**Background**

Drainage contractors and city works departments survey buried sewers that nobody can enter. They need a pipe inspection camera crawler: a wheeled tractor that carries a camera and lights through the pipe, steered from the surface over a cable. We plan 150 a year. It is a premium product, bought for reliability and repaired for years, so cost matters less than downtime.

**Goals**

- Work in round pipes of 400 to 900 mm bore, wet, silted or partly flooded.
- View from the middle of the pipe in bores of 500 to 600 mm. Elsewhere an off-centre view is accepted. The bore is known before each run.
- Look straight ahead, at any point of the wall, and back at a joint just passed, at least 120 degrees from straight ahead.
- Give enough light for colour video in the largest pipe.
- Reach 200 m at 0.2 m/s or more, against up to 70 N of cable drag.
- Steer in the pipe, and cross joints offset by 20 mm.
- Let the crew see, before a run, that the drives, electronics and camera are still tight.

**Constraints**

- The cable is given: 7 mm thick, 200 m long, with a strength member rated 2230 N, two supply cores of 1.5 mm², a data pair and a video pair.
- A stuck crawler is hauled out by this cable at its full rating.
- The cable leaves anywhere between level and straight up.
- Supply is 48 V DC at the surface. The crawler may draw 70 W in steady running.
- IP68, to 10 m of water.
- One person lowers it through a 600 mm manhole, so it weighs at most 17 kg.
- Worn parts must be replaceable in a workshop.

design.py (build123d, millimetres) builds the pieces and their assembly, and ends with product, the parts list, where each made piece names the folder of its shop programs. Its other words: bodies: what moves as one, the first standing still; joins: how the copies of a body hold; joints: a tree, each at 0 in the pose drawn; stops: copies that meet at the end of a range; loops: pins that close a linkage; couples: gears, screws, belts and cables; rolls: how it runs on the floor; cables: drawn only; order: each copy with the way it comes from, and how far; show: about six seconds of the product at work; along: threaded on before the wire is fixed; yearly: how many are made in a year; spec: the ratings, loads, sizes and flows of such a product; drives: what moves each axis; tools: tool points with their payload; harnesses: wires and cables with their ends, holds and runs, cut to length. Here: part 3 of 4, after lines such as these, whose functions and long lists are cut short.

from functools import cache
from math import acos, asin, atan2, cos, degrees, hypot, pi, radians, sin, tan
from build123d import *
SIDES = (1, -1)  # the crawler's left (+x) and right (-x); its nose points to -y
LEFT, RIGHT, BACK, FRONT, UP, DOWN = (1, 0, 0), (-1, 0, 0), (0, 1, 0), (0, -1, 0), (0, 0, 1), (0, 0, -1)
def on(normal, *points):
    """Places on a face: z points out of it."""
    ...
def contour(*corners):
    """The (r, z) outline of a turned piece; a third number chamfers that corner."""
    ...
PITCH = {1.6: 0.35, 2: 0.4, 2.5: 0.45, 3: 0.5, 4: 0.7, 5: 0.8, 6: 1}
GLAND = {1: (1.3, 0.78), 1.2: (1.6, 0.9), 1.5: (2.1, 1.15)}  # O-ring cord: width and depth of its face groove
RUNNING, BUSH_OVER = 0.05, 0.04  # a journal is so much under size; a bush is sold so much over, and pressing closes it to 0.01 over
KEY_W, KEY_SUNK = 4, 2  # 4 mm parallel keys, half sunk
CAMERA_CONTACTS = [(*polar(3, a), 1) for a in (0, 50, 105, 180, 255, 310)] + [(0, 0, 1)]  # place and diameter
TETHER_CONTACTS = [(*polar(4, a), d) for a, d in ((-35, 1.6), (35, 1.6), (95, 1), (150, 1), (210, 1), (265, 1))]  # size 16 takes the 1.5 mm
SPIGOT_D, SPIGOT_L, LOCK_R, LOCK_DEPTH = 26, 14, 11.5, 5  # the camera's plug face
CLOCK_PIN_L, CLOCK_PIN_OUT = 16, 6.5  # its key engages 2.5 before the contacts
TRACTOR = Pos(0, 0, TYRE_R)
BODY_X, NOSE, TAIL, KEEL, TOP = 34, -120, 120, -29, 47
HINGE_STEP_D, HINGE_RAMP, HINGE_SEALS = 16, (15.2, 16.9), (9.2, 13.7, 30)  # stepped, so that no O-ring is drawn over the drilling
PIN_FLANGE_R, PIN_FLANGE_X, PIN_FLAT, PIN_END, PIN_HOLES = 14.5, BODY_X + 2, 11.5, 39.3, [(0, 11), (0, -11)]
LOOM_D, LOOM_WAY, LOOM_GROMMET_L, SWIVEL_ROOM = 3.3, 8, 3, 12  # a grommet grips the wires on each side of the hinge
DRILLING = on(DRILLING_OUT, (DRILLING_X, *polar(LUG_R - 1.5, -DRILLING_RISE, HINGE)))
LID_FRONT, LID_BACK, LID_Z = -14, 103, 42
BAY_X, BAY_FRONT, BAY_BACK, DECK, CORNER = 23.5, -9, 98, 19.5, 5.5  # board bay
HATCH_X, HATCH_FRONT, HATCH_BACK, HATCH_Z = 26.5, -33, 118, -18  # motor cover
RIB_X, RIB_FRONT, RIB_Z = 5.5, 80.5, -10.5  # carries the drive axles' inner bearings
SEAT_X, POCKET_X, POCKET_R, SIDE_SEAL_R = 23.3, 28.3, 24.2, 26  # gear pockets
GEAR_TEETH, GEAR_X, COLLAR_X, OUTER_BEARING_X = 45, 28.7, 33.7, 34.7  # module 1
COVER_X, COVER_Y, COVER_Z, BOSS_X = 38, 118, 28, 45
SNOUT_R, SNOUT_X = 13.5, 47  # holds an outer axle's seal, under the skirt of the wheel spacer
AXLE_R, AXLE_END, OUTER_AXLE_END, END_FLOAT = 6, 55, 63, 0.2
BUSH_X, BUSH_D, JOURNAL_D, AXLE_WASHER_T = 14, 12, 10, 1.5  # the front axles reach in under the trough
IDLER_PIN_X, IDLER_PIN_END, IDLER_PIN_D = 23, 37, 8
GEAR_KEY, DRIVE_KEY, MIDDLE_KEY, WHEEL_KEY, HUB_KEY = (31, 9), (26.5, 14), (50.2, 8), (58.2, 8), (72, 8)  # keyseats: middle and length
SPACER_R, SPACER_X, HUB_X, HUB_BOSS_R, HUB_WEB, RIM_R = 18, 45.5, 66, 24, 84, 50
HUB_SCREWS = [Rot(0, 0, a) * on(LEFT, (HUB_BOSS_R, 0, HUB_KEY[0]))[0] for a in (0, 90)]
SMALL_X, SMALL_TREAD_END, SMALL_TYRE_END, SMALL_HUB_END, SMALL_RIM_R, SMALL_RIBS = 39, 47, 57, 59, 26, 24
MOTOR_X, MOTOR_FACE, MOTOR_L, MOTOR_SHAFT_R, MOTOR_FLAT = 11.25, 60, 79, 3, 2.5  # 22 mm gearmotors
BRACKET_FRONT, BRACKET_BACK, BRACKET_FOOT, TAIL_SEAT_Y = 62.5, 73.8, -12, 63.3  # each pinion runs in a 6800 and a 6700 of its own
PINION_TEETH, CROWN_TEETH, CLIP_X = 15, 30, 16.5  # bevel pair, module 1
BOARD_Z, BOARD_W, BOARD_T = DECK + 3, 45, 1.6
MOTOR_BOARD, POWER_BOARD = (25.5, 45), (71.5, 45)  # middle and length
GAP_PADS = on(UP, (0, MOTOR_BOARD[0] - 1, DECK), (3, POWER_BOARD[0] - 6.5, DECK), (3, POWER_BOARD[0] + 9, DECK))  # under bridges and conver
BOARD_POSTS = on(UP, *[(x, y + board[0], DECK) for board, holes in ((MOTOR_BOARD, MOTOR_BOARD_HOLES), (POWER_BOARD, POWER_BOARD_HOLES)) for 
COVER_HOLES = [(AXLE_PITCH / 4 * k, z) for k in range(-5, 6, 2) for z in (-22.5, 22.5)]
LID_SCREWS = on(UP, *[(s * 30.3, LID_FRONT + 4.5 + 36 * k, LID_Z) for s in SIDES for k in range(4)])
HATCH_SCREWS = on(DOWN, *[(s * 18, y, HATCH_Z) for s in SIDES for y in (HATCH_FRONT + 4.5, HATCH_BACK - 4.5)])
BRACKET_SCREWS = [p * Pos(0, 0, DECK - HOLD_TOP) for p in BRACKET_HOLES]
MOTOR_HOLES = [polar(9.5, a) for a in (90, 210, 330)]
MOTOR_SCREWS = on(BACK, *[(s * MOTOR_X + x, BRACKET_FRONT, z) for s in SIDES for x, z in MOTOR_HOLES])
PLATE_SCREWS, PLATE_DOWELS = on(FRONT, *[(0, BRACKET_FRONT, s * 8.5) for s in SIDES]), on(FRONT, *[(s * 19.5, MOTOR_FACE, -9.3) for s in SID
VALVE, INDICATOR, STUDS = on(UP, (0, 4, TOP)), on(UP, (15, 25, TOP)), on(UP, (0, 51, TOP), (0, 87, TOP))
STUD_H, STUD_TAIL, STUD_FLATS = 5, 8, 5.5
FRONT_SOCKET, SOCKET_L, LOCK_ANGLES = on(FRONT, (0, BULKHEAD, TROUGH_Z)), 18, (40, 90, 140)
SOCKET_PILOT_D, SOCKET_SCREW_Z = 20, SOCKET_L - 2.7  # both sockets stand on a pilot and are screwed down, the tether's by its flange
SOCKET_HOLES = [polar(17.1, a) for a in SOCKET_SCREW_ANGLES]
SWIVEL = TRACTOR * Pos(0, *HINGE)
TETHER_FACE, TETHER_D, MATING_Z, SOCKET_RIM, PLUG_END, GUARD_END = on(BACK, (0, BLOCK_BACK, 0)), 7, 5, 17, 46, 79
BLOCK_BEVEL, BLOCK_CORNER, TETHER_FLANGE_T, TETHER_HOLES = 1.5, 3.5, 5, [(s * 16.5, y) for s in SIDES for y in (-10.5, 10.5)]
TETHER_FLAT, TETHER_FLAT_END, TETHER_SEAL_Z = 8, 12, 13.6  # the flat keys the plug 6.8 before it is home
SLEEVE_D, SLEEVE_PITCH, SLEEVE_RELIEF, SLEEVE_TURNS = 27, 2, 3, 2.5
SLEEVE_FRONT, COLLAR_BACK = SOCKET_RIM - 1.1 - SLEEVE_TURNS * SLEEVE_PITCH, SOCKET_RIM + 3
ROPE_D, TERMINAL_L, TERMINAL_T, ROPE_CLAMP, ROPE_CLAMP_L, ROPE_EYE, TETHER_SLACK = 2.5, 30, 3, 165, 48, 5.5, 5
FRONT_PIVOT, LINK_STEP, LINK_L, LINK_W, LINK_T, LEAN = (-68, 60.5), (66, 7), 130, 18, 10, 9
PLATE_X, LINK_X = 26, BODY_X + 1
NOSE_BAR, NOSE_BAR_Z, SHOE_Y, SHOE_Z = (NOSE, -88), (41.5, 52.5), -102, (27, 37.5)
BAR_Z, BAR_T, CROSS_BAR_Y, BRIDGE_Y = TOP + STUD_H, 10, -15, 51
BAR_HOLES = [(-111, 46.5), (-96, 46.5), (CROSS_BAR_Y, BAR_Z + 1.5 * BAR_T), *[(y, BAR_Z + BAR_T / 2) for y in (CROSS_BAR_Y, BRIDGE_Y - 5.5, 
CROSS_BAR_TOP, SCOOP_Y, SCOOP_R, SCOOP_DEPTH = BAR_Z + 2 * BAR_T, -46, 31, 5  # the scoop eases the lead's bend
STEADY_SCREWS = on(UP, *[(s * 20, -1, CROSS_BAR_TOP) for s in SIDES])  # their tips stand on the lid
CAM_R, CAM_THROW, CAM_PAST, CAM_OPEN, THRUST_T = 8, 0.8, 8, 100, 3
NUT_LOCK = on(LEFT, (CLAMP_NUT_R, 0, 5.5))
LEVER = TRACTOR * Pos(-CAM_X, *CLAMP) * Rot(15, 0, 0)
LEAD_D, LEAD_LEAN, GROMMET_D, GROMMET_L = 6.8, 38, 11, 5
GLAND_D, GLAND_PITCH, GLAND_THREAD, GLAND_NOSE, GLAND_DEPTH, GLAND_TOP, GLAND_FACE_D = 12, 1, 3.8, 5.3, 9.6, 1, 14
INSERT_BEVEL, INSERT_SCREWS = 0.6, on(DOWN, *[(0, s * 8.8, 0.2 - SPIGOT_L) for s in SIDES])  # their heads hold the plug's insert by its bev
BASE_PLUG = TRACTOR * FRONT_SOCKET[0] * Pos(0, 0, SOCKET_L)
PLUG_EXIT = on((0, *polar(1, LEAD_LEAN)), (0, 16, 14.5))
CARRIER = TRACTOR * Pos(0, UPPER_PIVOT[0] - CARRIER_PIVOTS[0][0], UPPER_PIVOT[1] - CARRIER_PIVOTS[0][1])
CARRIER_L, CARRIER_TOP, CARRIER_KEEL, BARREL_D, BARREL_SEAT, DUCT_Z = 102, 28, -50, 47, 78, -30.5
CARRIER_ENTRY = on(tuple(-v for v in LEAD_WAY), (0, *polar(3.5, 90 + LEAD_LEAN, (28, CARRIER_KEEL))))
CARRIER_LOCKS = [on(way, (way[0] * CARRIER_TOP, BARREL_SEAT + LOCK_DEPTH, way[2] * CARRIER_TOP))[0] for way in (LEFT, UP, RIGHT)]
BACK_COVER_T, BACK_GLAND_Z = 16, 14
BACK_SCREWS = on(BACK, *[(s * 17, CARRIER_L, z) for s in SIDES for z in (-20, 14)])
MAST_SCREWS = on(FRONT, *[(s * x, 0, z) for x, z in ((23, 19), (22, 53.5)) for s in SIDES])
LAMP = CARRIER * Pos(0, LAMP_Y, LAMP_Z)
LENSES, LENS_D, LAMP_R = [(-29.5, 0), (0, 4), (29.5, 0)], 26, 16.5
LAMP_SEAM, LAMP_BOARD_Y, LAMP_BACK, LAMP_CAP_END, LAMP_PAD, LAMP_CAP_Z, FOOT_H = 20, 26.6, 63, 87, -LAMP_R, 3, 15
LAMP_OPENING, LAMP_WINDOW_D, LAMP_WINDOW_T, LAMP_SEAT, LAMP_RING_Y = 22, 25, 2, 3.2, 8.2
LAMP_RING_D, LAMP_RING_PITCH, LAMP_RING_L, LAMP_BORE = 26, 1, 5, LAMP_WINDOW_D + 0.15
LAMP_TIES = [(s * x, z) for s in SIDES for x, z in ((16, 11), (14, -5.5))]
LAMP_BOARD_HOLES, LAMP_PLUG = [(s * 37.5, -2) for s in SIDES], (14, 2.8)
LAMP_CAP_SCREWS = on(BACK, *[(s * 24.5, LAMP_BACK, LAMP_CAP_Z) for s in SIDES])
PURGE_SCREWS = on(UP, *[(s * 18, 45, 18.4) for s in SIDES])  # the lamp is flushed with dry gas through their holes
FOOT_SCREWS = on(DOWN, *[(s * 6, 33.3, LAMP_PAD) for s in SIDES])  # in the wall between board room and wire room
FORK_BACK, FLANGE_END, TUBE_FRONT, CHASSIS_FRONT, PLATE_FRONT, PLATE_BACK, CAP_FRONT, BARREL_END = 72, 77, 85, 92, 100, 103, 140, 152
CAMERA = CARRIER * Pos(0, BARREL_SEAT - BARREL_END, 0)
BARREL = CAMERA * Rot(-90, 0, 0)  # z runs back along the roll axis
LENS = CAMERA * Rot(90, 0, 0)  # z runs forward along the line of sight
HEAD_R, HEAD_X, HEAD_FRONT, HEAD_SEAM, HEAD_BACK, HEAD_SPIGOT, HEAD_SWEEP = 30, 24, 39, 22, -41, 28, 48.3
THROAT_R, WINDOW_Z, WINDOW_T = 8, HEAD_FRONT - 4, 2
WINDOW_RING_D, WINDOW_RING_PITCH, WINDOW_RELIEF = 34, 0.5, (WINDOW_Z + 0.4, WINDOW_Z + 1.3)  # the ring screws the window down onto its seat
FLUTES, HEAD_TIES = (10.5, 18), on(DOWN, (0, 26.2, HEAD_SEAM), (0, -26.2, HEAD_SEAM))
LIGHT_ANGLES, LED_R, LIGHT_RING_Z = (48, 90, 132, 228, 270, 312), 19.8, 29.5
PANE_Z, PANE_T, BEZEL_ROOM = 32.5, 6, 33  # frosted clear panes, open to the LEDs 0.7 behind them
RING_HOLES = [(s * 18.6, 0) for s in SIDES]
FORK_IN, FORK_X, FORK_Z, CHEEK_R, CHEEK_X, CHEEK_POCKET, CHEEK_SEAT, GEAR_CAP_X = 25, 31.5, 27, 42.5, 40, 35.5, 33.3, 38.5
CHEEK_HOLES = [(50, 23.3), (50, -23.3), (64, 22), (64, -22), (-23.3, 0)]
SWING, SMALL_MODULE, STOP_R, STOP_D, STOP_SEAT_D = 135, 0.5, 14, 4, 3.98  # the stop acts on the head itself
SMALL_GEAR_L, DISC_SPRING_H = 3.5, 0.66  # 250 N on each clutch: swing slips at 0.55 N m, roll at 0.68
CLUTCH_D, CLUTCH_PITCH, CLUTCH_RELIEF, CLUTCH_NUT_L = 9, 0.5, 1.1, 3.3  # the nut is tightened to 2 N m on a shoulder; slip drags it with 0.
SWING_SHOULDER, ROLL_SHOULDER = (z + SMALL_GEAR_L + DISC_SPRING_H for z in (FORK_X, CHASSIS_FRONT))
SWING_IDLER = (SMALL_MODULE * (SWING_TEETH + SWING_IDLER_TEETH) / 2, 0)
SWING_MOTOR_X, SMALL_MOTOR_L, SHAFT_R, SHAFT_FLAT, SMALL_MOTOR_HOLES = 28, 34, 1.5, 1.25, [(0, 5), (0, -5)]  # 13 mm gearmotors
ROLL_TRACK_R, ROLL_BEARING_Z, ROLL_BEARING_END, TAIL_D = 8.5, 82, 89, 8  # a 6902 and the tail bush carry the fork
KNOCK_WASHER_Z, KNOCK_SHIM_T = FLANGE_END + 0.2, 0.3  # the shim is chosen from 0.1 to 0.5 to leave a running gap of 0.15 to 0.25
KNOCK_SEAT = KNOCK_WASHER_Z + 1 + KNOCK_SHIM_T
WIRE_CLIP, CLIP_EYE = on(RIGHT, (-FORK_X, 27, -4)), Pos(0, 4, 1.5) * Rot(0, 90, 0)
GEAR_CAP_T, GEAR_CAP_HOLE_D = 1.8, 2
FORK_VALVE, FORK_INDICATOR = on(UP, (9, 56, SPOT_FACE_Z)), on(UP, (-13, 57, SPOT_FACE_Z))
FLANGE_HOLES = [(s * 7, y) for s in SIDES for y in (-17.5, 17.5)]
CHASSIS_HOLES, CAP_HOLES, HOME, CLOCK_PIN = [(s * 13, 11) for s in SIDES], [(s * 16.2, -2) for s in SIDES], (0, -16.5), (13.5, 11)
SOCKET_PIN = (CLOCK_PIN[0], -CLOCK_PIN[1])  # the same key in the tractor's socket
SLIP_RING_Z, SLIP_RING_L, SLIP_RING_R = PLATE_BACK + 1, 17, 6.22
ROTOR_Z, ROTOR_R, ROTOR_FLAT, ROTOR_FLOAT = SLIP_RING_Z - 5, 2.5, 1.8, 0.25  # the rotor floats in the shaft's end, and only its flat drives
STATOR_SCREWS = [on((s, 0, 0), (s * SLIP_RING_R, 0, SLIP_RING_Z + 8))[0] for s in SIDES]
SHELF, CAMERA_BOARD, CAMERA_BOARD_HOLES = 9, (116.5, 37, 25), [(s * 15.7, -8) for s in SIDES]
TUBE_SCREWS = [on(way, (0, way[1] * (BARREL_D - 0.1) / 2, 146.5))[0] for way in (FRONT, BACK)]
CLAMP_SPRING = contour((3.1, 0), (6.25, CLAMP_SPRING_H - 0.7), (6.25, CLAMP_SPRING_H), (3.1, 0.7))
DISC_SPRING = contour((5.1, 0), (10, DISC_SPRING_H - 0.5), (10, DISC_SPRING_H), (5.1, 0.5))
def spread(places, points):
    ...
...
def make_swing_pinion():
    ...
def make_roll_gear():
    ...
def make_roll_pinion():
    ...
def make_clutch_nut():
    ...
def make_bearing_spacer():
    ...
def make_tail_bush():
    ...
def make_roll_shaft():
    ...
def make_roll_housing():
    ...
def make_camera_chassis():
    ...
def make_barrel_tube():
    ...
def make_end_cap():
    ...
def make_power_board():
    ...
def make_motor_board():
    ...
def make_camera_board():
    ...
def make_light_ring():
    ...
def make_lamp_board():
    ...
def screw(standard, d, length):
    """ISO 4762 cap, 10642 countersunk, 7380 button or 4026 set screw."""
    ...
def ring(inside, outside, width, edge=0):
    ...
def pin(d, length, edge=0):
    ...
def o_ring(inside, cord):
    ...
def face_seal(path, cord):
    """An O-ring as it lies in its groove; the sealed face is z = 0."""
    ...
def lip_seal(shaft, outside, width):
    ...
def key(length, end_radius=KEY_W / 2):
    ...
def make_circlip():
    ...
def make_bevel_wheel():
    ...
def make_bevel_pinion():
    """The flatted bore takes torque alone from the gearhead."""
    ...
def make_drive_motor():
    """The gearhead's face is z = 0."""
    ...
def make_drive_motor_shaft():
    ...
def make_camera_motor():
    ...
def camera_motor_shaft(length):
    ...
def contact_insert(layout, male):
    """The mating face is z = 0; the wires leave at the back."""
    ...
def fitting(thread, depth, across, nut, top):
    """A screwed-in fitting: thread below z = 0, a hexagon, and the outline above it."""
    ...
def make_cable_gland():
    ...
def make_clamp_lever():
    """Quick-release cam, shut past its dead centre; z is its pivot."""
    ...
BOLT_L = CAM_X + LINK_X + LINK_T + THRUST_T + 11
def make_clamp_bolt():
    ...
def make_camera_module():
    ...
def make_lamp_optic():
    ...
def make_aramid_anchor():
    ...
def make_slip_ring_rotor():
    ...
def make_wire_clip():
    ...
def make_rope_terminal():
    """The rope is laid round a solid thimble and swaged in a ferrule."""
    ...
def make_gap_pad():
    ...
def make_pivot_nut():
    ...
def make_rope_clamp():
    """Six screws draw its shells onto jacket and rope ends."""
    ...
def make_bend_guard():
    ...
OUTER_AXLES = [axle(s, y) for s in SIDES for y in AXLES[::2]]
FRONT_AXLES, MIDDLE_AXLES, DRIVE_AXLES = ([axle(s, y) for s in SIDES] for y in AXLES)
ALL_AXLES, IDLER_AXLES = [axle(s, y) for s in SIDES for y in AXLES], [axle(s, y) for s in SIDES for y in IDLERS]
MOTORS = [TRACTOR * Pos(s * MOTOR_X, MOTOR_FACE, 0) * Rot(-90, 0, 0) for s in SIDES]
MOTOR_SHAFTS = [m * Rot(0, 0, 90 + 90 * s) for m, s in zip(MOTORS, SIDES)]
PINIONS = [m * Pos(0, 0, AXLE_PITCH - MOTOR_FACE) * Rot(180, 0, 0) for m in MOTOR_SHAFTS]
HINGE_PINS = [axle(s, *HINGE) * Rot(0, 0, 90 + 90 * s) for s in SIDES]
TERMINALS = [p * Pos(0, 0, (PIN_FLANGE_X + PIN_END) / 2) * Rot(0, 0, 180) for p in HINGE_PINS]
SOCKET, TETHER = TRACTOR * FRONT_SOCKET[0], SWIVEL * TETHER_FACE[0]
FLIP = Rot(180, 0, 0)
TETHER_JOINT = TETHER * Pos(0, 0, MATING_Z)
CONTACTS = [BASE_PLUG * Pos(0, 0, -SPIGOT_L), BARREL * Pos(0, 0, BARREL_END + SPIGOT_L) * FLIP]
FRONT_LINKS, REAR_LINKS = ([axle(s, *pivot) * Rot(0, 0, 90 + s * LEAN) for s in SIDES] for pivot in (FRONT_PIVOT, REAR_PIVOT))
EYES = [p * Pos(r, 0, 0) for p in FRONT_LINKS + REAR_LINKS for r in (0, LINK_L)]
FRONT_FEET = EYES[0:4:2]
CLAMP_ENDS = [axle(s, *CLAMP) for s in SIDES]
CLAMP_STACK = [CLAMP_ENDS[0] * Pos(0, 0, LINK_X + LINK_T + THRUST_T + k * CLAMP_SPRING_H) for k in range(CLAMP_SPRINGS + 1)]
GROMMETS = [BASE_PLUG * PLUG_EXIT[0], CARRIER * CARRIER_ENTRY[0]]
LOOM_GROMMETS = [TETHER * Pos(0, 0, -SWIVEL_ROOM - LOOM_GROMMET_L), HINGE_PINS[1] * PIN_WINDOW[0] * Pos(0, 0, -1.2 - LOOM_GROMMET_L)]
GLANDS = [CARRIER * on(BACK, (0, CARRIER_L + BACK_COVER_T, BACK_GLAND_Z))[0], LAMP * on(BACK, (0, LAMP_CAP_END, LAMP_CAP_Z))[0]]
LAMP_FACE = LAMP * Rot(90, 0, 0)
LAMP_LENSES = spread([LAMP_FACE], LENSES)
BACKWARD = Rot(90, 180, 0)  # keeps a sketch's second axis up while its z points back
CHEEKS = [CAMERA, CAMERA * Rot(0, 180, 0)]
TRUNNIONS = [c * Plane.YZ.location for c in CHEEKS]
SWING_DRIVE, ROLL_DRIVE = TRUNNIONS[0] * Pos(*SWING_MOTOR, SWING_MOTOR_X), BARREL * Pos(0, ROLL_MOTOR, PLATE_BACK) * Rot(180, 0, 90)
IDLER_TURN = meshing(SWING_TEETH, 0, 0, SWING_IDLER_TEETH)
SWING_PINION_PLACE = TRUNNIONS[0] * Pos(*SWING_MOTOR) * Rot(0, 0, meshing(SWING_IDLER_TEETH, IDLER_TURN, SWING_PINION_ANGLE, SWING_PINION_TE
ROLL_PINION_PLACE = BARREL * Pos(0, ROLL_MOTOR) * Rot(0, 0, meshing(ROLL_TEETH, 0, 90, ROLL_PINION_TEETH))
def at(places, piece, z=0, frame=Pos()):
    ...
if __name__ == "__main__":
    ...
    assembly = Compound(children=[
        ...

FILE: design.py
        TRACTOR * make_motor_bracket(),  # Motor bracket-1
        TRACTOR * make_motor_plate(),  # Motor plate-1
        *at(PLATE_DOWELS, pin(2, 8), -8, TRACTOR),  # Motor plate dowel
        *at(PLATE_SCREWS, screw(4762, 3, 8), BRACKET_FRONT - MOTOR_FACE, TRACTOR),  # Motor plate screw
        *at(MOTORS, make_drive_motor()),  # Drive motor
        *at(MOTOR_SHAFTS, make_drive_motor_shaft()),  # Drive motor shaft
        *at(MOTOR_SCREWS, screw(10642, 2, 6), frame=TRACTOR),  # Motor screw
        *at(BRACKET_SCREWS, screw(10642, 3, 12), frame=TRACTOR),  # Bracket screw
        *at(PINIONS, make_bevel_pinion()),  # Bevel pinion
        *at(MOTORS, ring(13.3, 19, 5, 0.3), BRACKET_BACK - MOTOR_FACE - 5),  # Pinion bearing outer
        *at(MOTORS, ring(10, 12.9, 5, 0.2), BRACKET_BACK - MOTOR_FACE - 5),  # Pinion bearing inner
        *at(MOTORS, ring(12.6, 15, 3, 0.15), TAIL_SEAT_Y - MOTOR_FACE),  # Pinion tail bearing outer
        *at(MOTORS, ring(10, 12.2, 3, 0.15), TAIL_SEAT_Y - MOTOR_FACE),  # Pinion tail bearing inner
        *at(DRIVE_AXLES, make_bevel_wheel(), MOTOR_X),  # Bevel wheel
        *at(DRIVE_AXLES, make_circlip(), CLIP_X + 0.05),  # Circlip
        *at(DRIVE_AXLES, make_drive_axle()),  # Drive axle
        *at(MIDDLE_AXLES, make_stub_axle()),  # Stub axle
        *at(FRONT_AXLES, make_front_axle()),  # Front axle
        *at(spread(DRIVE_AXLES, [(AXLE_R, 0)]), key(DRIVE_KEY[1]), DRIVE_KEY[0]),  # Drive key
        *at(spread(FRONT_AXLES + MIDDLE_AXLES, [(AXLE_R, 0)]), key(GEAR_KEY[1] - KEY_W, 0), GEAR_KEY[0]),  # Gear key
        *at(ALL_AXLES, make_axle_gear()),  # Axle gear
        *at(DRIVE_AXLES, ring(11, 16, 5, 0.3), RIB_X - 5),  # Rib bearing outer
        *at(DRIVE_AXLES, ring(8, 10.6, 5, 0.2), RIB_X - 5),  # Rib bearing inner
        *at(MIDDLE_AXLES, ring(15.3, 21, 5, 0.3), SEAT_X),  # Body bearing outer
        *at(MIDDLE_AXLES, ring(12, 14.9, 5, 0.2), SEAT_X),  # Body bearing inner
        *at(FRONT_AXLES, ring(JOURNAL_D + BUSH_OVER, BUSH_D + 0.04, 8, 0.2), BUSH_X),  # Front axle bush
        *at(FRONT_AXLES, ring(12.2, 20, AXLE_WASHER_T), POCKET_X - AXLE_WASHER_T),  # Front axle washer
        *at(OUTER_AXLES, ring(17.7, 28, 8, 0.3), OUTER_BEARING_X),  # Cover bearing outer
        *at(OUTER_AXLES, ring(12, 17.1, 8, 0.2), OUTER_BEARING_X),  # Cover bearing inner
        *at(MIDDLE_AXLES, ring(16.4, 24, 6, 0.3), OUTER_BEARING_X),  # Middle bearing outer
        *at(MIDDLE_AXLES, ring(12, 15.8, 6, 0.2), OUTER_BEARING_X),  # Middle bearing inner
        *at(OUTER_AXLES, lip_seal(12, 22, 4), SNOUT_X - 4),  # Axle seal
        *at(MIDDLE_AXLES, lip_seal(12, 22, 4), BOSS_X - 4),  # Axle seal
        *at(IDLER_AXLES, make_idler_pin()),  # Idler pin
        *at(IDLER_AXLES, ring(IDLER_PIN_D + BUSH_OVER, 10.03, 5.5, 0.2), POCKET_X + 0.1),  # Idler bush
        *at(IDLER_AXLES, make_idler_gear()),  # Idler gear
        *at(MIDDLE_AXLES, make_gear_cover()),  # Gear cover
        *at(MIDDLE_AXLES, face_seal(gear_train, 1.2), BODY_X),  # Gear cover O-ring
        *at(spread(MIDDLE_AXLES, COVER_HOLES), screw(10642, 3, 8), COVER_X),  # Gear cover screw
        TRACTOR * make_motor_cover(),  # Motor cover-1
        TRACTOR * Pos(0, 0, HATCH_Z) * Rot(0, 180, 0) * face_seal(hatch_seal, 1.5),  # Motor cover O-ring-1
        *at(HATCH_SCREWS, screw(4762, 3, 8), 2.5, TRACTOR),  # Motor cover screw
        *at(BOARD_POSTS, ring(2.7, 5, BOARD_Z - DECK), frame=TRACTOR),  # Board spacer
        *at(GAP_PADS, make_gap_pad(), frame=TRACTOR),  # Gap pad
        TRACTOR * Pos(0, MOTOR_BOARD[0], BOARD_Z) * make_motor_board(),  # Motor board-1
        TRACTOR * Pos(0, POWER_BOARD[0], BOARD_Z) * make_power_board(),  # Power board-1
        *at(BOARD_POSTS, screw(4762, 2.5, 8), BOARD_Z + BOARD_T - DECK, TRACTOR),  # Board screw
        TRACTOR * make_lid(),  # Lid-1
        TRACTOR * Pos(0, 0, LID_Z) * face_seal(lid_seal, 1.5),  # Lid O-ring-1
        *at(LID_SCREWS, screw(4762, 3, 8), 2.2, TRACTOR),  # Lid screw
        *at(STUDS, o_ring(8, 1.5), 0.75 - GLAND[1.5][1], TRACTOR),  # Stud O-ring
        *at(STUDS, make_lid_stud(), frame=TRACTOR),  # Lid stud
        *at(VALVE, fitting(8, 5, 11, 2, [(4, 2), (4, 7.5, 0.5)]), frame=TRACTOR),  # Fill valve
        TRACTOR * VALVE[0] * Rot(0, 0, 60) * make_valve_cap(),  # Valve cap-1
        *at(INDICATOR, fitting(10, 5, 16, 3, [(7, 3), (7, 6, 1)]), frame=TRACTOR),  # Pressure indicator
        *at(INDICATOR, pin(10, 2.5), 6, TRACTOR),  # Indicator lens
        SOCKET * make_camera_socket(),  # Camera socket-1
        *at([SOCKET, TETHER], o_ring(21, 1.5), 0.75 - GLAND[1.5][1]),  # Socket O-ring
        *at(SOCKET_LOCKS, screw(4026, 5, 8), 8, SOCKET),  # Socket lock screw
        *at(spread([SOCKET], SOCKET_HOLES), screw(4762, 2.5, 20), SOCKET_SCREW_Z),  # Camera socket screw
        SOCKET * Pos(*SOCKET_PIN, SOCKET_L + CLOCK_PIN_OUT - CLOCK_PIN_L) * pin(3, CLOCK_PIN_L),  # Clocking pin-1
        *at(CONTACTS, contact_insert(CAMERA_CONTACTS, False)),  # Socket insert
        *at([p * FLIP for p in CONTACTS], contact_insert(CAMERA_CONTACTS, True)),  # Plug insert
        SWIVEL * make_swivel(),  # Swivel-1
        *at(HINGE_PINS, make_hinge_pin()),  # Hinge pin
        *at(spread(HINGE_PINS, [(0, 0, x) for x in HINGE_SEALS[:2]]), o_ring(11.5, 1.5)),  # Hinge O-ring
        *at(HINGE_PINS, o_ring(13.5, 1.5), HINGE_SEALS[2]),  # Lug O-ring
        *at(spread(HINGE_PINS, PIN_HOLES), screw(10642, 2.5, 8), PIN_FLANGE_X),  # Hinge pin screw
        *at(LOOM_GROMMETS, ring(LOOM_D, LOOM_WAY + 0.2, LOOM_GROMMET_L, 0.5)),  # Loom grommet
        *at(DRILLING, screw(4026, 10, 5), frame=TRACTOR),  # Drilling plug
        *at(TERMINALS, make_rope_terminal()),  # Rope terminal
        *at(HINGE_PINS, ring(4.3, 12, 1), PIN_END),  # Rope washer
        *at(HINGE_PINS, screw(7380, 4, 8), PIN_END + 1),  # Rope screw
        TETHER * make_tether_socket(),  # Tether socket-1
        *at(spread([TETHER], TETHER_HOLES), screw(4762, 3, 12), TETHER_FLANGE_T),  # Tether socket screw
        TETHER_JOINT * contact_insert(TETHER_CONTACTS, True),  # Tether socket insert-1
        TETHER_JOINT * FLIP * contact_insert(TETHER_CONTACTS, False),  # Tether plug insert-1
        TETHER * make_tether_plug(),  # Tether plug-1
        *at([TETHER], make_aramid_anchor()),  # Aramid anchor
        *at([TETHER], o_ring(16.4, 1), TETHER_SEAL_Z + 0.65),  # Tether O-ring
        TETHER * make_plug_sleeve(),  # Plug sleeve-1
        TETHER * make_bend_guard(),  # Bend guard-1
        *at([TETHER], make_rope_clamp(), ROPE_CLAMP),  # Rope clamp
        *at(spread(OUTER_AXLES, [(AXLE_R, 0)]), key(WHEEL_KEY[1]), WHEEL_KEY[0]),  # Wheel key
        *at(spread(MIDDLE_AXLES, [(AXLE_R, 0)]), key(MIDDLE_KEY[1]), MIDDLE_KEY[0]),  # Wheel key
        *at(MIDDLE_AXLES, make_middle_hub()),  # Middle hub
        *at(MIDDLE_AXLES, make_middle_tyre()),  # Middle tyre
        *at(MIDDLE_AXLES, screw(10642, 5, 12), SMALL_HUB_END),  # Middle wheel screw
        *at(OUTER_AXLES, make_wheel_spacer()),  # Wheel spacer
        *at(spread(OUTER_AXLES, [(10, 0)]), key(HUB_KEY[1]), HUB_KEY[0]),  # Hub key
        *at(OUTER_AXLES, make_wheel_hub()),  # Wheel hub
        *at(OUTER_AXLES, make_wide_tyre()),  # Wide tyre
        *at([p * hole * Pos(0, 0, -sunk) for sunk, hole in zip((0, KEY_W - KEY_SUNK), HUB_SCREWS) for p in OUTER_AXLES], screw(4026, 5, 12)),  # Hub set screw
        *at(OUTER_AXLES, ring(5.4, 10.8, 2.2), HUB_WEB),  # Wheel washer
        *at(OUTER_AXLES, screw(4762, 5, 30), HUB_WEB + 2.2),  # Wheel screw
        BASE_PLUG * make_elevator_plug(),  # Elevator plug-1
        *at([BASE_PLUG * FLIP, BARREL * Pos(0, 0, BARREL_END)], o_ring(24.4, 1), SPIGOT_L - 2.35),  # Spigot O-ring
        *at(GROMMETS, ring(LEAD_D, GROMMET_D, GROMMET_L), -GLAND_DEPTH),  # Lead grommet
        *at(GROMMETS, make_gland_screw()),  # Gland screw
        *at(INSERT_SCREWS, screw(10642, 2, 5), frame=BASE_PLUG),  # Insert screw
        TRACTOR * make_left_side_plate(),  # Left side plate-1
        TRACTOR * make_right_side_plate(),  # Right side plate-1
        TRACTOR * make_nose_bar(),  # Nose bar-1
        TRACTOR * make_cross_bar(),  # Cross bar-1
        TRACTOR * make_stud_bridge(),  # Stud bridge-1
        TRACTOR * make_clamp_shoe(),  # Clamp shoe-1
        TRACTOR * Pos(0, SHOE_Y, NOSE_BAR_Z[1]) * screw(7380, 6, 25),  # Shoe screw-1
        *at([p for s in SIDES for p in flank_places(s, BAR_HOLES, BODY_X)], screw(10642, 4, 16), frame=TRACTOR),  # Side plate screw
        *at(STUDS, screw(4762, 4, 12), STUD_H + BAR_T - 3, TRACTOR),  # Bridge screw
        *at(STEADY_SCREWS, screw(4762, 4, CROSS_BAR_TOP - TOP), frame=TRACTOR),  # Steady screw
        *at(FRONT_LINKS, make_front_link(), LINK_X),  # Front link
        *at(REAR_LINKS, make_rear_link(), LINK_X),  # Rear link
        *at(EYES, turned([(4.02, -0.95), (7.5, -0.95), (7.5, 0), (5.01, 0), (5.01, LINK_T - 1), (4.02, LINK_T - 1)]), LINK_X),  # Link bush
        *at(EYES, make_pivot_sleeve()),  # Pivot sleeve
        *at(EYES[1::2] + EYES[4::2], screw(7380, 5, 20), LINK_X + LINK_T + 1),  # Pivot screw
        *at(FRONT_FEET, screw(7380, 5, 25), LINK_X + LINK_T + 1),  # Front pivot screw
        *at([p * FLIP for p in FRONT_FEET], make_pivot_nut(), -PLATE_X),  # Pivot nut
        CLAMP_ENDS[0] * make_clamp_tube(),  # Clamp tube-1
        *at(CLAMP_ENDS, ring(6.2, 17, LINK_X - BODY_X), BODY_X),  # Friction washer
        *at(CLAMP_ENDS, ring(6.4, 14, THRUST_T), LINK_X + LINK_T),  # Thrust washer
        LEVER * make_clamp_bolt(),  # Clamp bolt-1
        LEVER * make_clamp_lever(),  # Clamp lever-1
        *at([p * side for p in CLAMP_STACK[1::2] for side in (FLIP, Pos())], turned(CLAMP_SPRING)),  # Clamp spring
        CLAMP_STACK[-1] * make_clamp_nut(),  # Clamp nut-1
        CLAMP_STACK[-1] * NUT_LOCK[0] * screw(4026, 3, 4),  # Nut lock screw-1
        CARRIER * make_carrier(),  # Carrier-1
        *at(CARRIER_LOCKS, screw(4026, 5, 16), LOCK_R + 16 - CARRIER_TOP, CARRIER),  # Camera lock screw
        CARRIER * make_carrier_cover(),  # Carrier cover-1
        CARRIER * Pos(0, CARRIER_L, 0) * BACKWARD * face_seal(back_seal, 1.5),  # Carrier O-ring-1
        *at(BACK_SCREWS, screw(4762, 3, 16), BACK_COVER_T - 5.5, CARRIER),  # Carrier cover screw
        *at(GLANDS, make_cable_gland()),  # Cable gland
        CARRIER * make_lamp_bracket(),  # Lamp bracket-1
        *at(MAST_SCREWS[:2], screw(10642, 4, 12), frame=CARRIER),  # Lamp bracket screw
        *at(MAST_SCREWS[2:], screw(7380, 4, 12), frame=CARRIER),  # Lamp mounting screw
        LAMP * make_lamp_foot(),  # Lamp foot-1
        *at(FOOT_SCREWS, screw(4762, 4, 16), FOOT_H - 6, LAMP),  # Lamp foot screw
        LAMP * make_lamp_housing(),  # Lamp housing-1
        *at(PURGE_SCREWS, screw(7380, 3, 4), frame=LAMP),  # Purge screw
        *at([LAMP_FACE], make_lamp_board(), -LAMP_BOARD_Y),  # Lamp board
        *at(spread([LAMP_FACE], LAMP_BOARD_HOLES), screw(4762, 2, 6), BOARD_T - LAMP_BOARD_Y),  # Lamp board screw
        LAMP * Pos(0, LAMP_SEAM, 0) * BACKWARD * face_seal(lamp_seal, 1.2),  # Lamp O-ring-1
        LAMP * make_lamp_bezel(),  # Lamp bezel-1
        *at(on(BACK, *[(x, LAMP_BACK, z) for x, z in LAMP_TIES]), screw(4762, 2.5, 25), -23, LAMP),  # Lamp screw
        *at(LAMP_LENSES, o_ring(LAMP_OPENING, 1), GLAND[1][1] - 0.5 - LAMP_SEAT),  # Lamp window O-ring
        *at(LAMP_LENSES, make_lamp_window(), -LAMP_SEAT - LAMP_WINDOW_T),  # Lamp window
        *at(LAMP_LENSES, make_lamp_optic()),  # Lamp optic
        *at([p * FLIP for p in LAMP_LENSES], make_lamp_ring(), LAMP_RING_Y),  # Lamp ring
        LAMP * make_lamp_cap(),  # Lamp cap-1
        LAMP * Pos(0, LAMP_BACK, 0) * BACKWARD * face_seal(lamp_cap_seal, 1.2),  # Lamp cap O-ring-1
        *at(LAMP_CAP_SCREWS, screw(4762, 2.5, 25), 20, LAMP),  # Lamp screw
        LENS * make_lens_housing(),  # Lens housing-1
        LENS * make_camera_module(),  # Camera module-1
        *at([LENS], make_light_ring(), LIGHT_RING_Z),  # Light ring
        *at(spread([LENS], RING_HOLES), screw(4762, 2, 6), LIGHT_RING_Z + 1),  # Light ring screw
        *at([LENS], ring(16, 27, BEZEL_ROOM - LIGHT_RING_Z - 1), LIGHT_RING_Z + 1),  # Light baffle
        *at([LENS], o_ring(42.4, 1), 24.65),  # Bezel O-ring
        LENS * make_bezel(),  # Bezel-1
        *at(HEAD_TIES, screw(4762, 2.5, 16), 11, LENS),  # Bezel screw
        *at([LENS], o_ring(24.5, 1.5), WINDOW_Z + 0.75 - GLAND[1.5][1]),  # Window O-ring
        *at([LENS], turned(contour((0, 0), (15, 0, 0.2), (15, WINDOW_T), (0, WINDOW_T))), WINDOW_Z),  # Window
        *at([LENS], make_window_ring(), WINDOW_Z + WINDOW_T),  # Window ring
        *at([LENS * Rot(0, 0, a) for a in LIGHT_ANGLES], make_light_pane(), PANE_Z),  # Light pane
        CAMERA * make_fork(),  # Fork-1
        TRUNNIONS[0] * make_drive_trunnion(),  # Drive trunnion-1
        TRUNNIONS[1] * make_wire_trunnion(),  # Wire trunnion-1
        *at(TRUNNIONS, o_ring(10.4, 1), 26.65),  # Trunnion O-ring
        *at(TRUNNIONS, ring(12.6, 15, 3, 0.15), FORK_X - 3),  # Swing bearing outer
        *at(TRUNNIONS, ring(10, 12.2, 3, 0.15), FORK_X - 3),  # Swing bearing inner
        *at(TRUNNIONS[:1], make_swing_gear(), FORK_X),  # Swing gear
        TRUNNIONS[0] * Pos(-STOP_R, 0, HEAD_X - 1.5) * pin(STOP_D, 8),  # Stop pin-1
        TRUNNIONS[0] * Pos(*SWING_IDLER) * make_idler_stud(),  # Idler stud-1
        TRUNNIONS[0] * Pos(*SWING_IDLER, FORK_X + 0.2) * Rot(0, 0, IDLER_TURN) * make_swing_idler(),  # Swing idler-1
        SWING_PINION_PLACE * Pos(0, 0, FORK_X) * make_swing_pinion(),  # Swing pinion-1
        SWING_DRIVE * make_camera_motor(),  # Swing motor-1
        SWING_PINION_PLACE * Pos(0, 0, SWING_MOTOR_X) * camera_motor_shaft(7),  # Swing motor shaft-1
        ROLL_DRIVE * make_camera_motor(),  # Roll motor-1
        ROLL_PINION_PLACE * Pos(0, 0, PLATE_BACK) * FLIP * camera_motor_shaft(10.5),  # Roll motor shaft-1
        *at(spread([SWING_DRIVE, ROLL_DRIVE], SMALL_MOTOR_HOLES), screw(4762, 1.6, 4), 1.7),  # Camera motor screw

        *at([TRUNNIONS[0] * Pos(0, 0, FORK_X), BARREL * Pos(0, 0, CHASSIS_FRONT)], turned(DISC_SPRING), SMALL_GEAR_L),  # Clutch spring
        *at([TRUNNIONS[0] * Pos(0, 0, FORK_X), BARREL * Pos(0, 0, CHASSIS_FRONT)], make_clutch_nut(), SMALL_GEAR_L + DISC_SPRING_H),  # Clutch nut
        *at(WIRE_CLIP, make_wire_clip(), frame=CAMERA),  # Wire clip
        *at(WIRE_CLIP, screw(4762, 2, 4), 1, CAMERA),  # Wire clip screw
        *at(CHEEKS, make_cheek()),  # Cheek
        *at(TRUNNIONS, face_seal(cheek_seal, 1.2), FORK_X),  # Cheek O-ring
        *at(spread(TRUNNIONS, CHEEK_HOLES), screw(4762, 2.5, 6), CHEEK_SEAT),  # Cheek screw
        *at(spread(TRUNNIONS, [SWING_IDLER]), make_gear_cap(), GEAR_CAP_X),  # Gear cap
        *at(spread(TRUNNIONS, [SWING_IDLER]), screw(10642, 2.5, 5), GEAR_CAP_X + GEAR_CAP_T),  # Gear cap screw
        *at(FORK_VALVE, fitting(6, 5, 10, 3, [(3.8, 3), (3.8, 11, 0.8)]), frame=CAMERA),  # Camera valve
        *at(FORK_INDICATOR, fitting(6, 5, 13, 3, [(6, 3), (6, 5, 0.6)]), frame=CAMERA),  # Camera indicator
        *at(FORK_INDICATOR, pin(10, 2.5), 5, CAMERA),  # Camera indicator lens
        BARREL * make_roll_shaft(),  # Roll shaft-1
        *at([BARREL], o_ring(11, 1.5), FORK_BACK + 0.75 - GLAND[1.5][1]),  # Flange O-ring
        *at(spread([BARREL], FLANGE_HOLES), screw(10642, 3, 10), FLANGE_END),  # Flange screw
        BARREL * Pos(*HOME, FLANGE_END - 2) * pin(3, 2),  # Home magnet-1
        BARREL * make_roll_housing(),  # Roll housing-1
        BARREL * Pos(*HOME, CHASSIS_FRONT - 12) * pin(3, 12),  # Home sensor-1
        BARREL * Pos(0, 0, ROLL_BEARING_Z - 0.5) * FLIP * lip_seal(2 * ROLL_TRACK_R, 25, 4),  # Roll seal-1
        *at([BARREL], ring(30, 42, 1), KNOCK_WASHER_Z),  # Knock washer
        *at([BARREL], ring(30, 42, KNOCK_SHIM_T), KNOCK_SEAT - KNOCK_SHIM_T),  # Knock shim
        *at([BARREL], ring(19.8, 28, 7, 0.3), ROLL_BEARING_Z),  # Roll bearing outer
        *at([BARREL], ring(15, 19.2, 7, 0.2), ROLL_BEARING_Z),  # Roll bearing inner
        BARREL * make_bearing_spacer(),  # Bearing spacer-1
        *at([BARREL], make_roll_gear(), CHASSIS_FRONT),  # Roll gear
        ROLL_PINION_PLACE * Pos(0, 0, CHASSIS_FRONT - 0.2) * make_roll_pinion(),  # Roll pinion-1
        BARREL * make_camera_chassis(),  # Camera chassis-1
        *at(spread([BARREL], CHASSIS_HOLES), screw(4762, 2.5, 16), PLATE_BACK),  # Chassis screw
        BARREL * make_tail_bush(),  # Tail bush-1
        *at([BARREL], turned(contour((2.55, 0), (SLIP_RING_R, 0, 0.3), (SLIP_RING_R, SLIP_RING_L, 0.5), (0, SLIP_RING_L), (0, 12), (2.55, 12))), SLIP_RING_Z),  # Slip ring stator
        *at([BARREL], make_slip_ring_rotor(), ROTOR_Z),  # Slip ring rotor
        *at(STATOR_SCREWS, screw(4026, 3, 12), 12, BARREL),  # Stator screw
        CAMERA * Pos(0, CAMERA_BOARD[0], SHELF) * make_camera_board(),  # Camera board-1
        *at(spread([CAMERA * Pos(0, CAMERA_BOARD[0])], CAMERA_BOARD_HOLES), screw(4762, 2, 6), SHELF + 1),  # Camera board screw
        BARREL * make_end_cap(),  # End cap-1
        *at(spread([BARREL], CAP_HOLES), o_ring(3, 1), CAP_FRONT + GLAND[1][1] - 0.5),  # End cap O-ring
        *at(spread([BARREL], CAP_HOLES), screw(4762, 2.5, 16), BARREL_END - 2.7),  # End cap screw
        BARREL * Pos(*CLOCK_PIN, BARREL_END - CLOCK_PIN_OUT) * pin(3, CLOCK_PIN_L),  # Clocking pin-2
        *at([BARREL * Pos(0, 0, z) for z in (88, 142.5)], o_ring(40.5, 1.5)),  # Barrel O-ring
        BARREL * make_barrel_tube(),  # Barrel tube-1
        *at(TUBE_SCREWS, screw(10642, 2, 5), frame=BARREL),  # Barrel screw
    ])


# ---- The product
ALUMINIUM, STAINLESS, BRASS, GEAR_STEEL = "aluminium 6061-T6", "stainless steel 316", "brass C360", "alloy steel 42CrMo4"
MADE = [
    (BRASS, "nickel", ["Body", "Gear cover", "Motor cover", "Window ring"]),
    (BRASS, "brass", ["Swing gear", "Swing pinion", "Roll gear", "Clutch nut", "Bearing spacer", "Lamp ring"]),
    ("phosphor bronze", "bronze", ["Swing idler", "Tail bush"]),
    (GEAR_STEEL, "steel", ["Axle gear", "Idler gear"]),
    ("stainless steel 420", "stainless steel", ["Drive axle", "Stub axle", "Front axle", "Idler pin"]),  # seal tracks and pins are hardened and plunge-ground
    (ALUMINIUM, "#14161c anodised", ["Lid", "Lamp cap"]),
    (ALUMINIUM, "aluminium", ["Motor bracket", "Motor plate", "Wheel hub", "Middle hub", "Swivel", "Elevator plug", "Left side plate", "Right side plate", "Nose bar", "Cross bar",
                              "Stud bridge", "Clamp shoe", "Clamp tube", "Front link", "Rear link", "Carrier", "Carrier cover", "Lamp bracket", "Lamp foot", "Lamp housing",
                              "Lamp bezel", "Lens housing", "Fork", "Cheek", "Roll housing", "Camera chassis"]),
    (STAINLESS, "stainless steel", ["Wheel spacer", "Lid stud", "Valve cap", "Camera socket", "Hinge pin", "Tether socket", "Tether plug",
                                    "Plug sleeve", "Pivot sleeve", "Clamp nut", "Gland screw", "Bezel", "Drive trunnion", "Wire trunnion", "Idler stud",
                                    "Gear cap", "Roll shaft", "Roll pinion", "End cap", "Barrel tube"]),
    ("rubber NBR", "#3c4043 rubber", ["Wide tyre", "Middle tyre"]),
    ("acrylic", "clear", ["Lamp window"]),
    ("acrylic", "white plastic", ["Light pane"]),  # colourless, and frosted on the face
    ("FR4", "green", ["Power board", "Motor board", "Camera board"]),
    ("FR4", "white", ["Light ring", "Lamp board"]),
]
# A4-70; all go in with medium thread lock, but for the lock screws of the plugs
SCREWS = {
    "Motor screw": "ISO10642 M2x6", "Motor plate screw": "ISO4762 M3x8", "Motor plate dowel": "ISO2338 2x8", "Bracket screw": "ISO10642 M3x12", "Gear cover screw": "ISO10642 M3x8",
    "Motor cover screw": "ISO4762 M3x8", "Board screw": "ISO4762 M2.5x8", "Lid screw": "ISO4762 M3x8", "Socket lock screw": "ISO4026 M5x8",
    "Middle wheel screw": "ISO10642 M5x12", "Hub set screw": "ISO4026 M5x12", "Wheel screw": "ISO4762 M5x30",
    "Camera socket screw": "ISO4762 M2.5x20", "Tether socket screw": "ISO4762 M3x12", "Hinge pin screw": "ISO10642 M2.5x8", "Rope screw": "ISO7380 M4x8",
    "Steady screw": "ISO4762 M4x25", "Front pivot screw": "ISO7380 M5x25", "Pivot nut": "ISO4035 M5",
    "Shoe screw": "ISO7380 M6x25", "Side plate screw": "ISO10642 M4x16", "Bridge screw": "ISO4762 M4x12", "Pivot screw": "ISO7380 M5x20",
    "Camera lock screw": "ISO4026 M5x16", "Carrier cover screw": "ISO4762 M3x16", "Lamp bracket screw": "ISO10642 M4x12", "Lamp foot screw": "ISO4762 M4x16",
    "Lamp board screw": "ISO4762 M2x6", "Lamp screw": "ISO4762 M2.5x25", "Light ring screw": "ISO4762 M2x6", "Bezel screw": "ISO4762 M2.5x16",
    "Camera motor screw": "ISO4762 M1.6x4", "Cheek screw": "ISO4762 M2.5x6", "Gear cap screw": "ISO10642 M2.5x5", "Flange screw": "ISO10642 M3x10",
    "Chassis screw": "ISO4762 M2.5x16", "Camera board screw": "ISO4762 M2x6", "End cap screw": "ISO4762 M2.5x16", "Barrel screw": "ISO10642 M2x5",
    "Stop pin": "ISO2338 4x8", "Clocking pin": "ISO2338 3x16", "Lamp mounting screw": "ISO7380 M4x12", "Wire clip screw": "ISO4762 M2x4", "Insert screw": "ISO10642 M2x5",
}
# those on a shaft or spigot are drawn stretched onto their groove
O_RINGS = {
    "Socket O-ring": "ORING 21x1.5", "Hinge O-ring": "ORING 11.5x1.5", "Tether O-ring": "ORING 16x1", "Bezel O-ring": "ORING 42x1", "Window O-ring": "ORING 24.5x1.5",
    "Trunnion O-ring": "ORING 10x1", "Flange O-ring": "ORING 11x1.5", "Barrel O-ring": "ORING 40x1.5", "Spigot O-ring": "ORING 24x1",
    "Lug O-ring": "ORING 13.5x1.5", "Stud O-ring": "ORING 8x1.5", "End cap O-ring": "ORING 3x1", "Lamp window O-ring": "ORING 22x1",
    **{f"{name} O-ring": f"NBR seal ring, cord {cord}, {path().face().outer_wire().length:.0f} long" for name, path, cord in (
        ("Gear cover", gear_train, 1.2), ("Motor cover", hatch_seal, 1.5), ("Lid", lid_seal, 1.5), ("Carrier", back_seal, 1.5),
        ("Lamp", lamp_seal, 1.2), ("Lamp cap", lamp_cap_seal, 1.2), ("Cheek", cheek_seal, 1.2))},
}


def thread(male, d, pitch, start, end, place=Pos()):
    return {"male": male, "d": d, "pitch": pitch, "from": spot(place, 0, 0, start), "to": spot(place, 0, 0, end)}


def spot(frame, x=0, y=0, z=0):
    return [round(v, 3) for v in (frame * Pos(x, y, z)).position]


def way(frame, x=0, y=0, z=1):
    return [round(v, 5) for v in (frame * Pos(x, y, z)).position - frame.position]


def bought(name, material, finish, grams=None, threads=(), **more):
    return {"bought": name, "material": material, "finish": finish, **({"grams": grams} if grams else {}), **({"threads": list(threads)} if threads else {}), **more}


DRIVE_MOTOR = "DC motor 22 mm 24 V 20 W with high-torque gearhead 93:1, 3 N m, flatted 6 mm shaft"
SWING_GEARMOTOR = "DC motor 13 mm 12 V 1.2 W with gearhead 275:1 and encoder"
ROLL_GEARMOTOR = "DC motor 13 mm 12 V 1.2 W with gearhead 275:1, long shaft and encoder"
CAM_LEVER, SLIP_RING = "quick-release cam lever with M6 bolt", "capsule slip ring 12.5 mm, 12 ways, 1 A, flatted rotor"
small_motor_threads = [thread(False, 1.6, PITCH[1.6], 0, -3, Pos(*p)) for p in SMALL_MOTOR_HOLES]
pieces = {
    **{name: {"folder": name.lower().replace(" ", "_"), "material": material, "finish": finish} for material, finish, names in MADE for name in names},
    **{name: {"bought": size, "finish": "stainless steel", "material": STAINLESS} for name, size in SCREWS.items()},
    **{name: bought(size, "rubber NBR", "black rubber") for name, size in O_RINGS.items()},
    **{f"{name} bearing {race}": {"bought": f"BEARING {size}"} for name, size in (
        ("Rib", 688), ("Body", 6801), ("Cover", 6001), ("Middle", 6901), ("Pinion", 6800), ("Roll", 6902)) for race in ("outer", "inner")},
    **{f"{name} bearing {race}": bought("thin-section ball bearing 6700, 10 x 15 x 3", "bearing steel 100Cr6", "steel") for name in ("Swing", "Pinion tail") for race in ("outer", "inner")},
    "Drive motor": bought(DRIVE_MOTOR, "steel", "blackened steel", 160, [thread(False, 2, PITCH[2], 0, -5, Pos(x, -z)) for x, z in MOTOR_HOLES]),
    "Drive motor shaft": bought(DRIVE_MOTOR, "steel", "steel"),
    "Swing motor": bought(SWING_GEARMOTOR, "steel", "steel", 26, small_motor_threads),
    "Swing motor shaft": bought(SWING_GEARMOTOR, "steel", "steel"),
    "Roll motor": bought(ROLL_GEARMOTOR, "steel", "steel", 26, small_motor_threads),
    "Roll motor shaft": bought(ROLL_GEARMOTOR, "steel", "steel"),
    "Bevel pinion": bought(f"hardened bevel gear module 1, {PINION_TEETH} teeth, ground 10 mm hub, 6 mm D-bore", "steel C45", "steel"),
    "Bevel wheel": bought(f"hardened bevel gear module 1, {CROWN_TEETH} teeth", "steel C45", "steel"),
    "Circlip": bought("circlip DIN 471 12 x 1", "spring steel", "blackened steel", flexible=True),
    "Front axle bush": bought("PTFE-lined bronze bush 10 x 12 x 8", "sintered bronze", "bronze"),
    "Front axle washer": bought("sintered bronze thrust washer 12 x 20 x 1.5", "sintered bronze", "bronze"),
    "Wheel washer": bought("wedge-lock washer pair 5.4 x 10.8 x 2.2", STAINLESS, "stainless steel"),
    "Gear key": bought("key steel DIN 6880 4 x 4, cut to 5", "steel C45", "steel"),
    **{name: bought(f"parallel key DIN 6885 4 x 4 x {size[1]}", STAINLESS, "stainless steel") for name, size in (
        ("Drive key", DRIVE_KEY), ("Wheel key", WHEEL_KEY), ("Hub key", HUB_KEY))},
    "Axle seal": bought("double-lip shaft seal 12 x 22 x 4", "rubber NBR", "black rubber"),
    "Roll seal": bought("double-lip shaft seal 17 x 25 x 4", "rubber NBR", "black rubber"),
    "Idler bush": bought("sintered bronze bush 8 x 10, faced to 5.5", "sintered bronze", "bronze"),
    "Link bush": bought("flanged polymer bush 8 x 10 x 10", "acetal (POM)", "grey plastic"),
    "Board spacer": bought("spacer 2.7 x 5 x 3", "PA6", "white plastic"),
    "Gap pad": bought("self-adhesive thermal gap pad 36 x 12, 3 W/m K, squeezed from 3.5 to 3", "silicone", "grey rubber"),
    "Fill valve": bought("gas fill valve M8 with bonded seal", BRASS, "nickel", threads=[thread(True, 8, 0.75, 0, -5), thread(True, 8, 1.25, 2, 7.5)]),
    "Camera valve": bought("gas fill valve M6 with cap and bonded seal", BRASS, "nickel", threads=[thread(True, 6, 1, 0, -5)]),
    "Pressure indicator": bought("diaphragm pressure indicator M10 with bonded seal", STAINLESS, "stainless steel", 9, [thread(True, 10, 1, 0, -5)]),
    "Indicator lens": bought("diaphragm pressure indicator M10 with bonded seal", "PC", "#e0202a plastic"),
    "Camera indicator": bought("diaphragm pressure indicator M6 with bonded seal", STAINLESS, "stainless steel", 5, [thread(True, 6, 1, 0, -5)]),
    "Camera indicator lens": bought("diaphragm pressure indicator M6 with bonded seal", "PC", "#e4dcdc plastic"),
    "Socket insert": bought("polarised contact insert 14 mm, 7 sockets, 5 A 125 V", "PBT-GF30", "black plastic"),
    "Plug insert": bought("polarised contact insert 14 mm, 7 pins, 5 A 125 V", "PBT-GF30", "black plastic"),
    "Tether socket insert": bought("polarised contact insert 14 mm, 2 pins 13 A and 4 pins 5 A, 125 V", "PBT-GF30", "black plastic"),
    "Tether plug insert": bought("polarised contact insert 14 mm, 2 sockets 13 A and 4 sockets 5 A, 125 V", "PBT-GF30", "black plastic"),
    "Drilling plug": bought("sealing plug DIN 906 M10 x 1", STAINLESS, "stainless steel", threads=[thread(True, 10, 1, 0, -5)]),
    "Rope terminal": bought("swaged eye with solid thimble for 2.5 mm wire rope", STAINLESS, "stainless steel"),
    "Rope washer": bought("washer DIN 9021 4.3 x 12 x 1", STAINLESS, "stainless steel"),
    "Rope clamp": bought("six-screw strain-relief clamp for 7 mm cable and two wire ropes", ALUMINIUM, "aluminium"),
    "Aramid anchor": bought("epoxy socketing resin, cast round the tether's aramid", "epoxy", "#c8a030 plastic", 2),
    "Loom grommet": bought("wire grommet 3.3 x 8 x 3", "rubber NBR", "black rubber"),
    "Bend guard": bought("cable bend guard for 7 mm", "rubber NBR", "black rubber"),
    "Lead grommet": bought("gland sealing grommet 6.8 x 11 x 5", "rubber NBR", "black rubber"),
    "Cable gland": bought("IP68 cable gland with O-ring, thread 8 x 1.25", BRASS, "nickel", threads=[thread(True, 8, 1.25, 0, -5)]),
    "Friction washer": bought("fibre friction washer 6.2 x 17 x 1", "phenolic laminate", "grey plastic"),
    "Thrust washer": bought("hardened thrust washer 6.4 x 14 x 3", "stainless steel 420", "stainless steel"),
    "Clamp bolt": bought(CAM_LEVER, "stainless steel 304", "stainless steel", threads=[thread(True, 6, 1, BOLT_L - 15, BOLT_L, Plane.YZ.location)]),
    "Clamp lever": bought(CAM_LEVER, ALUMINIUM, "black paint"),
    "Clamp spring": bought("disc spring DIN 2093 12.5 x 6.2 x 0.7, free height 1", "stainless spring steel 301", "stainless steel", flexible=True),
    "Nut lock screw": bought("nylon-tipped set screw M3 x 4", STAINLESS, "stainless steel", threads=[thread(True, 3, PITCH[3], 0, -4)]),
    "Stator screw": bought("nylon-tipped set screw M3 x 12", STAINLESS, "stainless steel", threads=[thread(True, 3, PITCH[3], 0, -12)]),
    "Purge screw": bought("sealing screw M3 x 4 with O-ring under its head", STAINLESS, "stainless steel", threads=[thread(True, 3, PITCH[3], 0, -4)]),
    "Light baffle": bought("black foam washer 16 x 27, squeezed from 3.5 to 2.5", "foam", "black rubber"),
    "Knock washer": bought("polymer thrust washer 30 x 42 x 1", "acetal (POM)", "grey plastic"),  # a hard knock on the nose lands on it
    "Knock shim": bought("shim ring DIN 988 30 x 42 x 0.3", STAINLESS, "stainless steel"),
    "Lamp optic": bought("LED collimator lens 25 mm, frosted", "acrylic", "white plastic"),
    "Camera module": bought("colour camera module 12 V 1.5 W, balanced PAL output, with autofocus lens", "PC", "black plastic", 35),
    "Window": bought("sapphire window 30 x 2", "glass", "clear", 6),
    "Clutch spring": bought("disc spring DIN 2093 20 x 10.2 x 0.5, free height 1.15", "spring steel", "blackened steel", flexible=True),
    "Wire clip": bought("P-clip 2 mm", "PA6", "white plastic"),
    "Home magnet": {"bought": "MAGNET 3x2"},
    "Home sensor": bought("Hall switch 3 x 12 with leads, 3.3 V, push-pull", "PBT-GF30", "black plastic"),
    "Slip ring stator": bought(SLIP_RING, "PC", "black plastic", 6),
    "Slip ring rotor": bought(SLIP_RING, "PC", "black plastic", 1),
}
for name, threads in {
    "Tether socket": [thread(True, SLEEVE_D, SLEEVE_PITCH, TETHER_FLANGE_T + SLEEVE_RELIEF, SOCKET_RIM)],
    "Plug sleeve": [thread(False, SLEEVE_D, SLEEVE_PITCH, SLEEVE_FRONT, COLLAR_BACK - SLEEVE_RELIEF)],
    "Lid": [thread(False, 8, 0.75, 0, -5, p) for p in STUDS],
    "Lid stud": [thread(True, 8, 0.75, -1.3, -5)],
    "Bezel": [thread(False, WINDOW_RING_D, WINDOW_RING_PITCH, WINDOW_RELIEF[1], HEAD_FRONT)],
    "Window ring": [thread(True, WINDOW_RING_D, WINDOW_RING_PITCH, -1.3, 2)],
    "Lamp bezel": [thread(False, LAMP_RING_D, LAMP_RING_PITCH, LAMP_RING_Y - 2 * LAMP_RING_PITCH, LAMP_SEAM, p) for p in on(BACK, *[(x, 0, z) for x, z in LENSES])],
    "Lamp ring": [thread(True, LAMP_RING_D, LAMP_RING_PITCH, 0, LAMP_RING_L)],
    **{name: [thread(False, GLAND_D, GLAND_PITCH, 0, -GLAND_NOSE, p[0])] for name, p in (("Elevator plug", PLUG_EXIT), ("Carrier", CARRIER_ENTRY))},
    "Gland screw": [thread(True, GLAND_D, GLAND_PITCH, GLAND_TOP, -GLAND_THREAD)],
    "Clutch nut": [thread(False, CLUTCH_D, CLUTCH_PITCH, 0, CLUTCH_NUT_L)],
    **{name: [thread(True, CLUTCH_D, CLUTCH_PITCH, z + CLUTCH_RELIEF, z + CLUTCH_NUT_L)] for name, z in (("Drive trunnion", SWING_SHOULDER), ("Roll shaft", ROLL_SHOULDER))},
}.items():
    pieces[name]["threads"] = threads


def copies(name, *numbers):
    return [f"{name}-{n}" for n in numbers]


def lot(name, size, which=1):
    """The copies of one set, where a piece comes in several sets of that size."""
    return copies(name, *range((which - 1) * size + 1, which * size + 1))


def each(number, *names):
    return [f"{name}-{number}" for name in names]


def put(names, source=None, travel=30):
    return {"put": [names] if isinstance(names, str) else names, **({"from": list(source), "travel": travel} if source else {})}


def unit(name, steps, source, travel):
    """A group that is built aside and then put in."""
    return [{"group": name, "steps": steps}, put(f"@{name}", source, travel)]


def bearing(name, number):
    return each(number, f"{name} bearing outer", f"{name} bearing inner")


def hinge(name, base, moves, frame, axis=LEFT, **more):
    return {"name": name, "type": "hinge", "on": base, "moves": moves, "at": spot(frame), "axis": list(axis), **more}


def mesh(follows, drive, ratio, *between):
    return {"follows": follows, "drive": drive, "ratio": ratio, "between": list(between)}


bodies, joins, joints, couples, drives = {"tractor": ["Body-1"]}, [], [], [], []
fit_pinions, fit_gears, fit_wheels, fit_hinge, fit_links = [], [], [], {}, []
